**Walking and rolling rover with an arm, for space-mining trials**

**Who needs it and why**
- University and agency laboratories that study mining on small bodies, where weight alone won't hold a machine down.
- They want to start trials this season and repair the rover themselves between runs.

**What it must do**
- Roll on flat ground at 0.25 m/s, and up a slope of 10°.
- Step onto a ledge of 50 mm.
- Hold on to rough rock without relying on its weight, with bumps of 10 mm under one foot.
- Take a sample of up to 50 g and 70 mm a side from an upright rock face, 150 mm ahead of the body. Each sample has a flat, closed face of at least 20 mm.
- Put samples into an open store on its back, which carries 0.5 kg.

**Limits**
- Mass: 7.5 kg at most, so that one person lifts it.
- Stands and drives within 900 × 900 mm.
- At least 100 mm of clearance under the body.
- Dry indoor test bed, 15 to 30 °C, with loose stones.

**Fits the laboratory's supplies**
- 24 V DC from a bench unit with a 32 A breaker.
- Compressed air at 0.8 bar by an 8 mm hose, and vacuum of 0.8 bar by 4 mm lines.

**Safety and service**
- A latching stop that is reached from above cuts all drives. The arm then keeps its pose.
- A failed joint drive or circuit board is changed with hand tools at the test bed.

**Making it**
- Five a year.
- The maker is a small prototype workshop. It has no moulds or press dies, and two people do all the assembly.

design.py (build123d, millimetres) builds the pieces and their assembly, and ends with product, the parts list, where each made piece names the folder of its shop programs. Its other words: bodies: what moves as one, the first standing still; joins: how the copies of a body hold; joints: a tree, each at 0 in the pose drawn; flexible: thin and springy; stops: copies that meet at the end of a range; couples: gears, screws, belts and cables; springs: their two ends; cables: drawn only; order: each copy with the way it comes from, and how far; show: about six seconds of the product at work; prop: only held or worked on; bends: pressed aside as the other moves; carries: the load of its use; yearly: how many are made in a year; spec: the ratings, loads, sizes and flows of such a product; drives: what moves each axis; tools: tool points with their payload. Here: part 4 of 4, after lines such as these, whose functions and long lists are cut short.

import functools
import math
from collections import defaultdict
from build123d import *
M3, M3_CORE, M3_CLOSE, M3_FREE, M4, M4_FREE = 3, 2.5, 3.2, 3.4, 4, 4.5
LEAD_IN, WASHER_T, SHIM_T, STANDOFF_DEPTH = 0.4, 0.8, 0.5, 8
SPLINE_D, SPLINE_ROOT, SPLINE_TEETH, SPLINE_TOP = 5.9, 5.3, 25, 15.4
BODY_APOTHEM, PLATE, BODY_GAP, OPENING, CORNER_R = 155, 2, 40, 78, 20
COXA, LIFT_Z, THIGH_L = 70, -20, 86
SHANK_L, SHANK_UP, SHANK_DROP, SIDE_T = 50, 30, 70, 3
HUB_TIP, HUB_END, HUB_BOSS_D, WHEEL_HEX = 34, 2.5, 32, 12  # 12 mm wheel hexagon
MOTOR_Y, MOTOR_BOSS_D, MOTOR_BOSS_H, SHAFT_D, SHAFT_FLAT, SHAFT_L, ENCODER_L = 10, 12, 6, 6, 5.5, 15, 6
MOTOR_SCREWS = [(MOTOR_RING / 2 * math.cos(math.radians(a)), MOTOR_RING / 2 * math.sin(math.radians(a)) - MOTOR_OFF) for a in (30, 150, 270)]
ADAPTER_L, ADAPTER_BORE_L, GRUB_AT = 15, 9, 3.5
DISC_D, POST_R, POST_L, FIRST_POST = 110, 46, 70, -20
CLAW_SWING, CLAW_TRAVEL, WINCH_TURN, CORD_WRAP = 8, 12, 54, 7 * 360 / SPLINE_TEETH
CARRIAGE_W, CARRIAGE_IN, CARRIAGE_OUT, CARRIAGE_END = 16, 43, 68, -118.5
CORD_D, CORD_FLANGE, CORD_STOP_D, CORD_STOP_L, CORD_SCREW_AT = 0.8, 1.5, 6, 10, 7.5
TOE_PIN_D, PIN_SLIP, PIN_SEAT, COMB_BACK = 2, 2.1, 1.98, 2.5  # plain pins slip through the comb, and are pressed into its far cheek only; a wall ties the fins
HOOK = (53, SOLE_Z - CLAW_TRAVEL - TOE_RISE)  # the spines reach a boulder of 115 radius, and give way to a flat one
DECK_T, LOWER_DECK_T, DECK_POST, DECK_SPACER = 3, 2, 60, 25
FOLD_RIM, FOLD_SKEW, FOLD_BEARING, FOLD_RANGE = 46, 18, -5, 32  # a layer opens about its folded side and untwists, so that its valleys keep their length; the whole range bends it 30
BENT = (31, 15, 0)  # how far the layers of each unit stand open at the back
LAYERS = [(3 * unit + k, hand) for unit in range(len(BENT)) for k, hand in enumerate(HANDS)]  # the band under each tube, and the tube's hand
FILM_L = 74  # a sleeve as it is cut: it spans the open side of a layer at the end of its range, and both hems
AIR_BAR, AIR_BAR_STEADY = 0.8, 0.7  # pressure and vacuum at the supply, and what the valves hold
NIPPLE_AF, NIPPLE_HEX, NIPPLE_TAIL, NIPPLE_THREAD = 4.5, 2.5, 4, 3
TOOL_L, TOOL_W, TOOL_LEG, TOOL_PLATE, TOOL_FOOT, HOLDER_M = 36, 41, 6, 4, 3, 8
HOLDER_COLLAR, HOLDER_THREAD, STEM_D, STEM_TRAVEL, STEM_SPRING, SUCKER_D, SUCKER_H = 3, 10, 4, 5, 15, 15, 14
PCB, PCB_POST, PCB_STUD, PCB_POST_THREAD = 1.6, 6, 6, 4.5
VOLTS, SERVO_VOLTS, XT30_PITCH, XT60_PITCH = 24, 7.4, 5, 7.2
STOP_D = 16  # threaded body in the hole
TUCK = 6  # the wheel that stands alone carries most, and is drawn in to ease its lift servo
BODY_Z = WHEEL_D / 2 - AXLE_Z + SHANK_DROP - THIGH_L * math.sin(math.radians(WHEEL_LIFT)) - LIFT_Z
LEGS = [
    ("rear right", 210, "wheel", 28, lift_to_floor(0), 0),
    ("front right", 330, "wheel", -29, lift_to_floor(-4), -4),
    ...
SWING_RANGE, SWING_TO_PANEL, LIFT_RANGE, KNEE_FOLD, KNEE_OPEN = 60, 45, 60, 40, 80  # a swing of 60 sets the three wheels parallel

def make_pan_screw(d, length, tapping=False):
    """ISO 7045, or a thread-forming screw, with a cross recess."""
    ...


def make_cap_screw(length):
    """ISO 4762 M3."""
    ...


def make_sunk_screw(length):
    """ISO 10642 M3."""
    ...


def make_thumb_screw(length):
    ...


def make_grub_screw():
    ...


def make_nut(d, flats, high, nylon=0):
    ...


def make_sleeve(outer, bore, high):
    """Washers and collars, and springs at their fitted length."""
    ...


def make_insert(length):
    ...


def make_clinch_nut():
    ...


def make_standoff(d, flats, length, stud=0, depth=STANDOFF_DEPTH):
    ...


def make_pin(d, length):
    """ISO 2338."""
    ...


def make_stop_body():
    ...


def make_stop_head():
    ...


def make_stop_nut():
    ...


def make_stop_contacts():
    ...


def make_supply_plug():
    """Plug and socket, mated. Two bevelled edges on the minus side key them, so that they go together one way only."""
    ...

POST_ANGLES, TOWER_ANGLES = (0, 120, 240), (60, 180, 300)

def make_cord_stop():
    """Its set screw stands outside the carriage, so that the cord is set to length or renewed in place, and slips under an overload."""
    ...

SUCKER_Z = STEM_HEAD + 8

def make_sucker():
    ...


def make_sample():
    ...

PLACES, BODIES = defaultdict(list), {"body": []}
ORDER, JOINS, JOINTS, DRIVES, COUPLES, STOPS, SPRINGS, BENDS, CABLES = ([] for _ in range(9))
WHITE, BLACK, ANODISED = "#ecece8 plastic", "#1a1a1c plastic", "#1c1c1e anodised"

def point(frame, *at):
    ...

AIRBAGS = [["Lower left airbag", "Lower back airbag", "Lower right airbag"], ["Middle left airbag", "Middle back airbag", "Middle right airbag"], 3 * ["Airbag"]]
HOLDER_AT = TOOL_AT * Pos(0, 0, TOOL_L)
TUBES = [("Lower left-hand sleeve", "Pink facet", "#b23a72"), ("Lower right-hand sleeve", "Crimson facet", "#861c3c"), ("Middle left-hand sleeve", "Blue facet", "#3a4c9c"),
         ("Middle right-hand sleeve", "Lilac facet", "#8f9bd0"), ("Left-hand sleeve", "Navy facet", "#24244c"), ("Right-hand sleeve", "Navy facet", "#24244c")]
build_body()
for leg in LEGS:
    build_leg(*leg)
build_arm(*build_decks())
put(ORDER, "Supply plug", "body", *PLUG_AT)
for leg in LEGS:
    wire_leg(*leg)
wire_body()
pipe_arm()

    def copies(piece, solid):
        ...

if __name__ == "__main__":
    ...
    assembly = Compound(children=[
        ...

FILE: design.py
        *copies("Suction cup", make_sucker()),  # Suction cup
        *copies("Stop button body", make_stop_body()),  # Stop button body
        *copies("Stop button head", make_stop_head()),  # Stop button head
        *copies("Stop button nut", make_stop_nut()),  # Stop button nut
        *copies("Stop button contacts", make_stop_contacts()),  # Stop button contacts
        *copies("Supply plug", make_supply_plug()),  # Supply plug
        *copies("Foam sample", make_sample()),  # Foam sample
        *copies("Body spacer", make_standoff(M3, 5.5, BODY_GAP)),  # Body spacer
        *copies("Deck post", make_standoff(M3, 6, DECK_POST)),  # Deck post
        *copies("Deck spacer", make_standoff(M3, 6, DECK_SPACER, stud=8)),  # Deck spacer
        *copies("Board standoff", make_standoff(M3, 5.5, PCB_POST, PCB_STUD, PCB_POST_THREAD)),  # Board standoff
        *copies("Claw post", make_standoff(M4, 7, POST_L)),  # Claw post
        *copies("Thumb screw", make_thumb_screw(20)),  # Thumb screw
        *copies("Cord stop", make_cord_stop()),  # Cord stop
        *copies("Toe pin", make_pin(TOE_PIN_D, CARRIAGE_W)),  # Toe pin
        *copies("Insert M3x3", make_insert(3)),  # Insert M3x3
        *copies("Insert M3x6", make_insert(6)),  # Insert M3x6
        *copies("Clinch nut", make_clinch_nut()),  # Clinch nut
        *copies("Screw M3x5", make_pan_screw(3, 5)),  # Screw M3x5
        *copies("Screw M3x6", make_pan_screw(3, 6)),  # Screw M3x6
        *copies("Screw M3x8", make_pan_screw(3, 8)),  # Screw M3x8
        *copies("Screw M3x10", make_pan_screw(3, 10)),  # Screw M3x10
        *copies("Screw M3x16", make_pan_screw(3, 16)),  # Screw M3x16
        *copies("Screw M3x20", make_pan_screw(3, 20)),  # Screw M3x20
        *copies("Screw M3x25", make_pan_screw(3, 25)),  # Screw M3x25
        *copies("Sunk screw M3x10", make_sunk_screw(10)),  # Sunk screw M3x10
        *copies("Cap screw M3x10", make_cap_screw(10)),  # Cap screw M3x10
        *copies("Cap screw M3x30", make_cap_screw(30)),  # Cap screw M3x30
        *copies("Screw M4x8", make_pan_screw(4, 8)),  # Screw M4x8
        *copies("Screw M4x10", make_pan_screw(4, 10)),  # Screw M4x10
        *copies("Tapping screw 2.2x6.5", make_pan_screw(2.2, 6.5, tapping=True)),  # Tapping screw 2.2x6.5
        *copies("Tapping screw 2.2x9.5", make_pan_screw(2.2, 9.5, tapping=True)),  # Tapping screw 2.2x9.5
        *copies("Tapping screw 2.9x9.5", make_pan_screw(2.9, 9.5, tapping=True)),  # Tapping screw 2.9x9.5
        *copies("Tapping screw 2.9x13", make_pan_screw(2.9, 13, tapping=True)),  # Tapping screw 2.9x13
        *copies("Tapping screw 3.5x9.5", make_pan_screw(3.5, 9.5, tapping=True)),  # Tapping screw 3.5x9.5
        *copies("Tapping screw 3.5x13", make_pan_screw(3.5, 13, tapping=True)),  # Tapping screw 3.5x13
        *copies("Set screw M3x3", make_grub_screw()),  # Set screw M3x3
        *copies("Nut M3", make_nut(M3, 5.5, 2.4)),  # Nut M3
        *copies("Lock nut M3", make_nut(M3, 5.5, 2.4, nylon=1.6)),  # Lock nut M3
        *copies("Thin nut M8", make_nut(HOLDER_M, 13, 4)),  # Thin nut M8
        *copies("Washer M3", make_sleeve(7, M3_CLOSE, SHIM_T)),  # Washer M3
        *copies("Washer M4", make_sleeve(9, 4.3, WASHER_T)),  # Washer M4
    ])

ALUMINIUM, PRINTED = "aluminium 5052-H32", "PETG"
SERVO = "hobby servo standard 65 g, digital, 270 deg, 7.4 V, 3 A, 4.4 N m, aluminium middle shell"
STRONG_SERVO = "hobby servo standard 80 g, brushless, 270 deg, 7.4 V, 5 A, 6.9 N m, aluminium middle shell"
IDLER = "flanged ball bearing F623ZZ, 3 x 10 x 4"
GEAR_MOTOR = "gear motor 37 mm, flat can, 6 V, 60 rpm, 0.5 N m, encoder"
VALVES = "valve island, ten 3/3 regulating valves with a pressure sensor each, shut when off, 1 bar of pressure or vacuum, 24 V 6 W, RS-485, push-in ports"
BELLOWS = "polyurethane air bellows 30 x 23, 17 folds with wire rings, 40 to 120 long, collars for 14 mm, 1 bar of pressure or vacuum"
FILM_TUBING = f"polyester film tubing 100 x 0.05, seamless, tinted, {FILM_L} long"
HOLDER = "spring plunger for a suction cup, M8 x 1, 5 mm stroke"
STOP_BUTTON = "emergency stop button 16 mm, 30 mm head, twist release, 1 NC"


def tapped(d, start, end, pitch=None):
    return {"male": False, "d": d, "pitch": pitch or {M3: 0.5, M4: 0.7}[d], "from": list(start), "to": list(end)}


def standoff_threads(d, length, stud=0, depth=STANDOFF_DEPTH):
    foot = {"male": True, "d": d, "pitch": 0.5, "from": [0, 0, 0], "to": [0, 0, -stud]} if stud else tapped(d, (0, 0, 0), (0, 0, depth))
    return [foot, tapped(d, (0, 0, length), (0, 0, length - depth))]


def legs(kind, **values):
    return {f"{name} {joint}": value for name, _, foot, *_ in LEGS if foot == kind for joint, value in values.items()}


# To drive, two wheel legs swing parallel to the third, which then steers as a tricycle's does.
DRIVING = {"middle left": -SWING_RANGE, "front right": SWING_RANGE}


def driving(kind):
    return {f"{name} swing": DRIVING.get(name, 0) - swing for name, _, foot, swing, *_ in LEGS if foot == kind}


def claw_legs(lift_to, splay_to=0):
    return {f"{name} {joint}": round(value, 1) for name, _, foot, _, lift, splay in LEGS if foot == "claw" for joint, value in (("lift", lift_to - lift), ("knee", lift - lift_to + splay_to - splay))}


def claws_down(pushed_up):
    """Each claw leg upright, with its spines on the ground, which has pushed the carriages up by so much."""
    down = math.degrees(math.asin((SHANK_DROP - HOOK[1] - pushed_up - BODY_Z - LIFT_Z) / THIGH_L))
    return {**claw_legs(math.ceil(10 * down) / 10), **legs("claw", **{f"carriage {k + 1}": pushed_up for k in range(len(TOWER_ANGLES))})}


def arm(*units):
    """For each unit, how far its layers stand open at the back and at the front."""
    return {f"{joint} {k + 1}": value for k in range(len(LAYERS)) for joint, value in (("arm bend", units[k // 2][0] - BENT[k // 2]), ("arm back bend", units[k // 2][1]))}


product = {
    "name": "Six-legged mining rover with origami arm",
    "yearly": 5,
    "pieces": {
        "Bottom plate": {"folder": "bottom_plate", "material": ALUMINIUM, "finish": "aluminium"},
        "Top plate": {"folder": "top_plate", "material": ALUMINIUM, "finish": "aluminium"},
        "Slotted panel": {"folder": "slotted_panel", "material": PRINTED, "finish": WHITE},
        "Cradle": {"folder": "cradle", "material": PRINTED, "finish": BLACK},
        "Lead clamp post": {"folder": "lead_clamp_post", "material": PRINTED, "finish": BLACK},
        "Lead clamp bar": {"folder": "lead_clamp_bar", "material": PRINTED, "finish": BLACK},
        "Power board": {"folder": "power_board", "material": "FR4", "finish": "green plastic"},
        "Controller board": {"folder": "controller_board", "material": "FR4", "finish": "green plastic"},
        "Driver board": {"folder": "driver_board", "material": "FR4", "finish": "green plastic"},
        "White hip block": {"folder": "hip_block", "material": PRINTED, "finish": WHITE},
        "Black hip block": {"folder": "hip_block", "material": PRINTED, "finish": BLACK},
        "Hip plate": {"folder": "hip_plate", "material": ALUMINIUM, "finish": ANODISED},
        "Hip cheek": {"folder": "hip_cheek", "material": ALUMINIUM, "finish": ANODISED},
        "Thigh": {"folder": "thigh", "material": PRINTED, "finish": WHITE},
        "Thigh lid": {"folder": "thigh_lid", "material": PRINTED, "finish": WHITE},
        "Shank core": {"folder": "shank_core", "material": PRINTED, "finish": WHITE},
        "Shank idler side": {"folder": "shank_idler_side", "material": "acetal (POM)", "finish": WHITE},
        "Shank horn side": {"folder": "shank_horn_side", "material": "acetal (POM)", "finish": WHITE},
        "Wheel bracket": {"folder": "wheel_bracket", "material": ALUMINIUM, "finish": ANODISED},
        "Motor cup": {"folder": "motor_cup", "material": PRINTED, "finish": BLACK},
        "Hub": {"folder": "hub", "material": PRINTED, "finish": BLACK},
        "Claw disc": {"folder": "claw_disc", "material": ALUMINIUM, "finish": ANODISED},
        "Claw frame": {"folder": "claw_frame", "material": PRINTED, "finish": BLACK},
        "Sole": {"folder": "sole", "material": PRINTED, "finish": BLACK},
        "Spool": {"folder": "spool", "material": "aluminium 6061-T6", "finish": "aluminium"},
        "Carriage": {"folder": "carriage", "material": PRINTED, "finish": BLACK},
        "Slide block": {"folder": "slide_block", "material": PRINTED, "finish": BLACK},
        "Toe": {"folder": "toe", "material": "stainless spring steel 301", "finish": "stainless steel", "flexible": True},
        "Return spring": {"folder": "return_spring", "material": "stainless steel 304", "finish": "stainless steel"},
        "Series spring": {"folder": "series_spring", "material": "spring steel", "finish": "steel"},
        "Lower deck": {"folder": "lower_deck", "material": "acrylic", "finish": "clear"},
        "Upper deck": {"folder": "upper_deck", "material": "acrylic", "finish": "clear"},
        "Deck front": {"folder": "deck_front", "material": "acrylic", "finish": "clear"},
        "Box floor": {"folder": "box_floor", "material": "acrylic", "finish": "clear"},
        "Box side": {"folder": "box_side", "material": "acrylic", "finish": "clear"},
        "Box end": {"folder": "box_end", "material": "acrylic", "finish": "clear"},
        "Box disc": {"folder": "box_disc", "material": "PET", "finish": WHITE},
        "Arm base": {"folder": "arm_base", "material": PRINTED, "finish": "#1f4026 plastic"},
        "Blue band": {"folder": "band", "material": PRINTED, "finish": "#2c62a8 plastic"},
        "Yellow band": {"folder": "band", "material": PRINTED, "finish": "#dcd27c plastic"},
        "Cyan band": {"folder": "band", "material": PRINTED, "finish": "#2f8fba plastic"},
        "Orange band": {"folder": "band", "material": PRINTED, "finish": "#e8734e plastic"},
        "Green band": {"folder": "band", "material": PRINTED, "finish": "#a8d49a plastic"},
        "Grey cap": {"folder": "arm_cap", "material": PRINTED, "finish": "#2c3558 plastic"},
        "Violet cap": {"folder": "arm_cap", "material": PRINTED, "finish": "#3440b0 plastic"},
        "Purple cap": {"folder": "tip_cap", "material": PRINTED, "finish": "#8c3f7c plastic"},
        "Blue cap": {"folder": "feed_cap", "material": PRINTED, "finish": "#3440b0 plastic"},
        "Slate cap": {"folder": "feed_cap", "material": PRINTED, "finish": "#2c3558 plastic"},
        "Cap key": {"folder": "cap_key", "material": PRINTED, "finish": BLACK},
        **{facet: {"folder": "facet", "material": "PET", "finish": f"{colour} plastic", "flexible": True} for _, facet, colour in TUBES},
        "Feed bung": {"folder": "feed_bung", "material": "acetal (POM)", "finish": WHITE},
        "End bung": {"folder": "end_bung", "material": "acetal (POM)", "finish": WHITE},
        "Tool frame": {"folder": "tool_frame", "material": PRINTED, "finish": "#7c2458 plastic"},
        "Servo case": {"bought": SERVO, "material": "pa6", "finish": BLACK, "grams": 56},
        "Servo shell": {"bought": SERVO, "material": "aluminium", "finish": "#d0309c paint", "grams": 8},
        "Black servo shell": {"bought": SERVO, "material": "aluminium", "finish": ANODISED, "grams": 8},
        "Servo output": {"bought": SERVO, "material": "steel", "finish": "steel", "grams": 1, "threads": [tapped(M3, (0, 0, SPLINE_TOP), (0, 0, SPLINE_TOP - 6))]},
        "Servo horn": {"bought": SERVO, "material": "aluminium", "finish": ANODISED, "grams": 2},
        "Strong servo case": {"bought": STRONG_SERVO, "material": "pa6", "finish": BLACK, "grams": 71},
        "Strong servo shell": {"bought": STRONG_SERVO, "material": "aluminium", "finish": "#d0309c paint", "grams": 8},
        "Strong servo output": {"bought": STRONG_SERVO, "material": "steel", "finish": "steel", "grams": 1, "threads": [tapped(M3, (0, 0, SPLINE_TOP), (0, 0, SPLINE_TOP - 6))]},
        "Strong servo horn": {"bought": STRONG_SERVO, "material": "aluminium", "finish": ANODISED, "grams": 2},
        "Idler outer ring": {"bought": IDLER, "material": "steel", "finish": "blackened steel", "grams": 1.3},
        "Idler inner ring": {"bought": IDLER, "material": "steel", "finish": "steel", "grams": 0.4},
        "Gear motor": {"bought": GEAR_MOTOR, "material": "steel", "finish": "blackened steel", "grams": 125, "threads": [tapped(M3, (x, y, 0), (x, y, -4)) for x, y in MOTOR_SCREWS]},
        "Gear motor shaft": {"bought": GEAR_MOTOR, "material": "steel", "finish": "steel", "grams": 5},
        "Wheel adapter": {"bought": "wheel coupling, 12 mm hexagon, for a 6 mm shaft", "material": "aluminium", "finish": "aluminium", "grams": 4, "threads": [tapped(M4, (0, 0, ADAPTER_L), (0, 0, ADAPTER_BORE_L)),
                                  tapped(M3, (0, WHEEL_HEX / 2, GRUB_AT), (0, SHAFT_D / 2, GRUB_AT))]},
        "Tyre": {"bought": "rubber tyre 100 x 44 for a 68 rim, chevron tread, foam core", "material": "rubber", "finish": "black rubber", "grams": 80},
        "Valve island": {"bought": VALVES, "material": "aluminium", "finish": "#c8c8c8 plastic", "grams": 190},
        "Outlet collar": {"bought": VALVES, "material": "pom", "finish": "#2038c8 plastic", "grams": 0.2},
        "Vacuum collar": {"bought": VALVES, "material": "pom", "finish": "#2038c8 plastic", "grams": 0.2},
        **{name: {"bought": BELLOWS, "material": "TPE", "finish": "clear", "grams": 8} for names in AIRBAGS for name in names},  # one article, drawn as each lies
        **{sleeve: {"bought": FILM_TUBING, "material": "PET", "finish": f"{colour} plastic", "grams": 1.6, "flexible": True} for sleeve, _, colour in TUBES},  # likewise
        "Crimp ring": {"bought": "crimp ring 15 x 3 for a hose collar, aluminium", "material": "aluminium", "finish": "aluminium", "grams": 0.12},
        "Nipple": {"bought": "barb fitting M3 for a tube of 2.5 x 1.6, with gasket", "material": "brass", "finish": "nickel", "grams": 0.5, "threads": [{"male": True, "d": M3, "pitch": 0.5, "from": [0, 0, 0], "to": [0, 0, -NIPPLE_THREAD]}]},
        "Tilt sensor": {"bought": "tilt sensor module, three axes, 3.3 V, I2C, four addresses, with a lead", "material": "FR4", "finish": BLACK, "grams": 1},
        "Cable tie": {"bought": "cable tie 2.5 x 100, nylon, 80 N", "material": "pa66", "finish": WHITE, "grams": 0.3, "flexible": True},
        "Holder bush": {"bought": HOLDER, "material": "brass", "finish": "nickel", "grams": 5, "threads": [{"male": True, "d": HOLDER_M, "pitch": 1, "from": [0, 0, 0], "to": [0, 0, -HOLDER_THREAD]}]},
        "Holder stem": {"bought": HOLDER, "material": "brass", "finish": "nickel", "grams": 8},
        "Holder spring": {"bought": HOLDER, "material": "spring steel", "finish": "steel", "grams": 0.4},
        "Suction cup": {"bought": "bellows suction cup 15 mm, 1.5 folds, silicone, 6 N", "material": "silicone", "finish": "white rubber", "grams": 1},

        "Stop button body": {"bought": STOP_BUTTON, "material": "pa6", "finish": BLACK, "grams": 5, "threads": [{"male": True, "d": STOP_D, "pitch": 1, "from": [0, 0, -9.5], "to": [0, 0, -0.5]}]},
        "Stop button head": {"bought": STOP_BUTTON, "material": "pa6", "finish": "red plastic", "grams": 6},
        "Stop button nut": {"bought": STOP_BUTTON, "material": "pa6", "finish": "grey plastic", "grams": 1.5, "threads": [tapped(STOP_D, (0, 0, -5.9), (0, 0, -2), 1)]},
        "Stop button contacts": {"bought": STOP_BUTTON, "material": "pa6", "finish": "grey plastic", "grams": 5},
        "Supply plug": {"bought": "two-pole keyed locking plug and socket, 35 A", "material": "pa6", "finish": WHITE, "grams": 5},
        "Foam sample": {"bought": "foam block 70 x 60 x 64", "material": "foam", "finish": "white foam", "grams": 7, "prop": True},
        "Body spacer": {"bought": "hexagon standoff M3 x 40, female-female, 5.5 across flats, aluminium", "material": "aluminium", "finish": "aluminium", "grams": 2.6, "threads": standoff_threads(M3, BODY_GAP)},
        "Deck post": {"bought": "hexagon standoff M3 x 60, female-female, 6 across flats, aluminium", "material": "aluminium", "finish": "aluminium", "grams": 4.7, "threads": standoff_threads(M3, DECK_POST)},
        "Deck spacer": {"bought": "male-female hexagon standoff M3 x 25 + 8, 6 across flats, aluminium", "material": "aluminium", "finish": "aluminium", "grams": 2, "threads": standoff_threads(M3, DECK_SPACER, stud=8)},
        "Board standoff": {"bought": "male-female hexagon standoff M3 x 6 + 6, 5.5 across flats, aluminium", "material": "aluminium", "finish": "aluminium", "grams": 0.45, "threads": standoff_threads(M3, PCB_POST, PCB_STUD, PCB_POST_THREAD)},
        "Claw post": {"bought": "hexagon standoff M4 x 70, female-female, 7 across flats, aluminium", "material": "aluminium", "finish": "#6a6250 paint", "grams": 7.5, "threads": standoff_threads(M4, POST_L)},
        "Thumb screw": {"bought": "knurled thumb screw M3 x 20, with collar, head 12 x 7.5", "material": "steel", "finish": "steel", "grams": 4, "threads": [{"male": True, "d": M3, "pitch": 0.5, "from": [0, 0, 0], "to": [0, 0, -20]}]},
        "Cord stop": {"bought": "screw-on end stop for 0.8 mm cord, 6 x 10, with an 11 mm flange", "material": "aluminium", "finish": "aluminium", "grams": 1,
                      "threads": [tapped(M3, (-CORD_STOP_D / 2, 0, CORD_SCREW_AT), (CORD_D / 2, 0, CORD_SCREW_AT))]},
        "Toe pin": {"bought": "ISO2338 2x16"},
        "Insert M3x3": {"bought": "INSERT M3x3"},
        "Insert M3x6": {"bought": "INSERT M3x6"},
        "Clinch nut": {"bought": "CLINCH M3"},
        "Screw M3x5": {"bought": "ISO7045 M3x5"},
        "Screw M3x6": {"bought": "ISO7045 M3x6"},
        "Screw M3x8": {"bought": "ISO7045 M3x8"},
        "Screw M3x10": {"bought": "ISO7045 M3x10"},
        "Screw M3x16": {"bought": "ISO7045 M3x16"},
        "Screw M3x20": {"bought": "ISO7045 M3x20"},
        "Screw M3x25": {"bought": "ISO7045 M3x25"},
        "Sunk screw M3x10": {"bought": "ISO10642 M3x10"},
        "Cap screw M3x10": {"bought": "ISO4762 M3x10"},
        "Cap screw M3x30": {"bought": "ISO4762 M3x30"},
        "Screw M4x8": {"bought": "ISO7045 M4x8"},
        "Screw M4x10": {"bought": "ISO7045 M4x10"},
        "Tapping screw 2.2x6.5": {"bought": "TAPPING 2.2x6.5"},
        "Tapping screw 2.2x9.5": {"bought": "TAPPING 2.2x9.5"},
        "Tapping screw 2.9x9.5": {"bought": "TAPPING 2.9x9.5"},
        "Tapping screw 2.9x13": {"bought": "TAPPING 2.9x13"},
        "Tapping screw 3.5x9.5": {"bought": "TAPPING 3.5x9.5"},
        "Tapping screw 3.5x13": {"bought": "TAPPING 3.5x13"},
        "Set screw M3x3": {"bought": "ISO4026 M3x3"},
        "Nut M3": {"bought": "ISO4032 M3"},
        "Lock nut M3": {"bought": "ISO10511 M3"},
        "Thin nut M8": {"bought": "ISO4035 M8x1"},
        "Washer M3": {"bought": "ISO7089 M3"},
        "Washer M4": {"bought": "ISO7089 M4"},
    },
    "bodies": BODIES,
    # Machine screws without a lock nut take a drop of thread locker, which is not listed as a join
    # Those through acrylic take none, have a washer, and are drawn to 0.12 N m (7 MPa under it).
    "joins": JOINS,
    # The leg ranges hold for each joint; the controller keeps a folded leg from being lowered against its own hip, and neighbours apart.
    "joints": JOINTS,
    "stops": STOPS,
    "couples": COUPLES,
    "springs": SPRINGS,
    "bends": BENDS,
    "drives": DRIVES,
    # Supply: 24 V from a 63 A bench unit with a 32 A breaker, by a tether of 4 x 2.5 mm2 and two keyed two-pole 35 A plugs side by side; wired alike, they may change places but can't be reversed.
    #   With every motor stalled the rover takes 31 A, in driving 10 A. Should the bench end be crossed, a series diode keeps the logic and the relay's coil dead, and the open relay all the rest.
    # Drive rail, 24 V: a 30 A fuse, then a 35 A relay whose coil the stop button opens; a 15 A fuse, an XT30 and leads of 1.5 mm2 to each of three driver boards (10 A at the peak).
    # Servo rails, 7.4 V, 29 A at the peak: a 45 A converter on each driver, which works from 18 V; 5 m of tether lose 1.3 V at the most.
    #   Each driver: a PCA9685 and seven servo outlets, each with a fuse at its servo's stall current (two lifts and the wheel's knee 5 A; two swings, the claw's knee and its winch 3 A),
    #   and a DRV8871, limited to 2 A and 80% duty, for a 6 V wheel motor.
    #   A servo lead has three cores and a motor cable six, four of them the encoder's; each is drawn as one cable, without its plug
    # Logic rail, 5 V and 3.3 V, 0.3 A: by its own 1 A fuse ahead of the main one, the diode, and a converter that works from 6.5 V; controller, its tilt sensor, and by three leads the arm's.
    #   Three link cables carry the I2C bus and the encoders' signals.
    # Air from the bench unit: the white hose brings 0.8 bar, and each clear line 0.8 bar of vacuum, for the airbags and for the cup; all that they feed bears 1 bar either way.
    #   Each of the nine airbags, and the cup, has its own valve, which joins it to pressure or vacuum or shuts it in, and its own pressure sensor; a tilt sensor reads each unit's bend.
    #   An airbag takes 35 mL/s at full speed, a third of what its line passes with 0.2 bar. Neither the film tubes nor any print holds air.
    "cables": CABLES,
    "tools": [{"on": "Suction cup-1", "at": point(HOLDER_AT, 0, 0, SUCKER_Z + SUCKER_H), "payload_kg": 0.05}],
    "carries": [{"on": ["Box floor-1"], "newtons": 5}],
    "order": ORDER,
    "show": [
        {"move": {**claws_down(0), **driving("claw"), **arm((BENT[0], 0), (BENT[1], 0), (8, 8))}, "seconds": 0.5},
        {"move": {**claws_down(CLAW_TRAVEL), "cup stem": 3}, "seconds": 0.4},
        {"move": {**legs("claw", winch=WINCH_TURN), **arm((26, 0), (10, 4), (0, 4)), "cup stem": 0}, "seconds": 0.5},
        {"move": {**arm((18, 14), (0, FOLD_RANGE), (0, FOLD_RANGE)), **legs("wheel", lift=15, knee=10)}, "seconds": 1.3},
        {"move": driving("wheel"), "seconds": 0.9},
        {"move": {**legs("wheel", lift=0, knee=0), "rear right knee": -TUCK, **legs("claw", winch=0)}, "seconds": 0.5},
        {"move": claws_down(0), "seconds": 0.3},
        {"move": claw_legs(54, 30), "seconds": 0.6},
        {"move": {"middle left wheel": 360, "front right wheel": -360, "rear right wheel": -360}, "seconds": 1.4, "steady": True},
    ],
    "spec": {
        "grams": 5800,
        "volts": VOLTS,
        "flows": [{"of": "air", "bar": AIR_BAR, "in": point(HOLDER_AT, 0, 0, -HOLDER_THREAD - 7), "out": point(HOLDER_AT, 0, 0, SUCKER_Z + SUCKER_H - 2), "bore": 1}],
    },
}
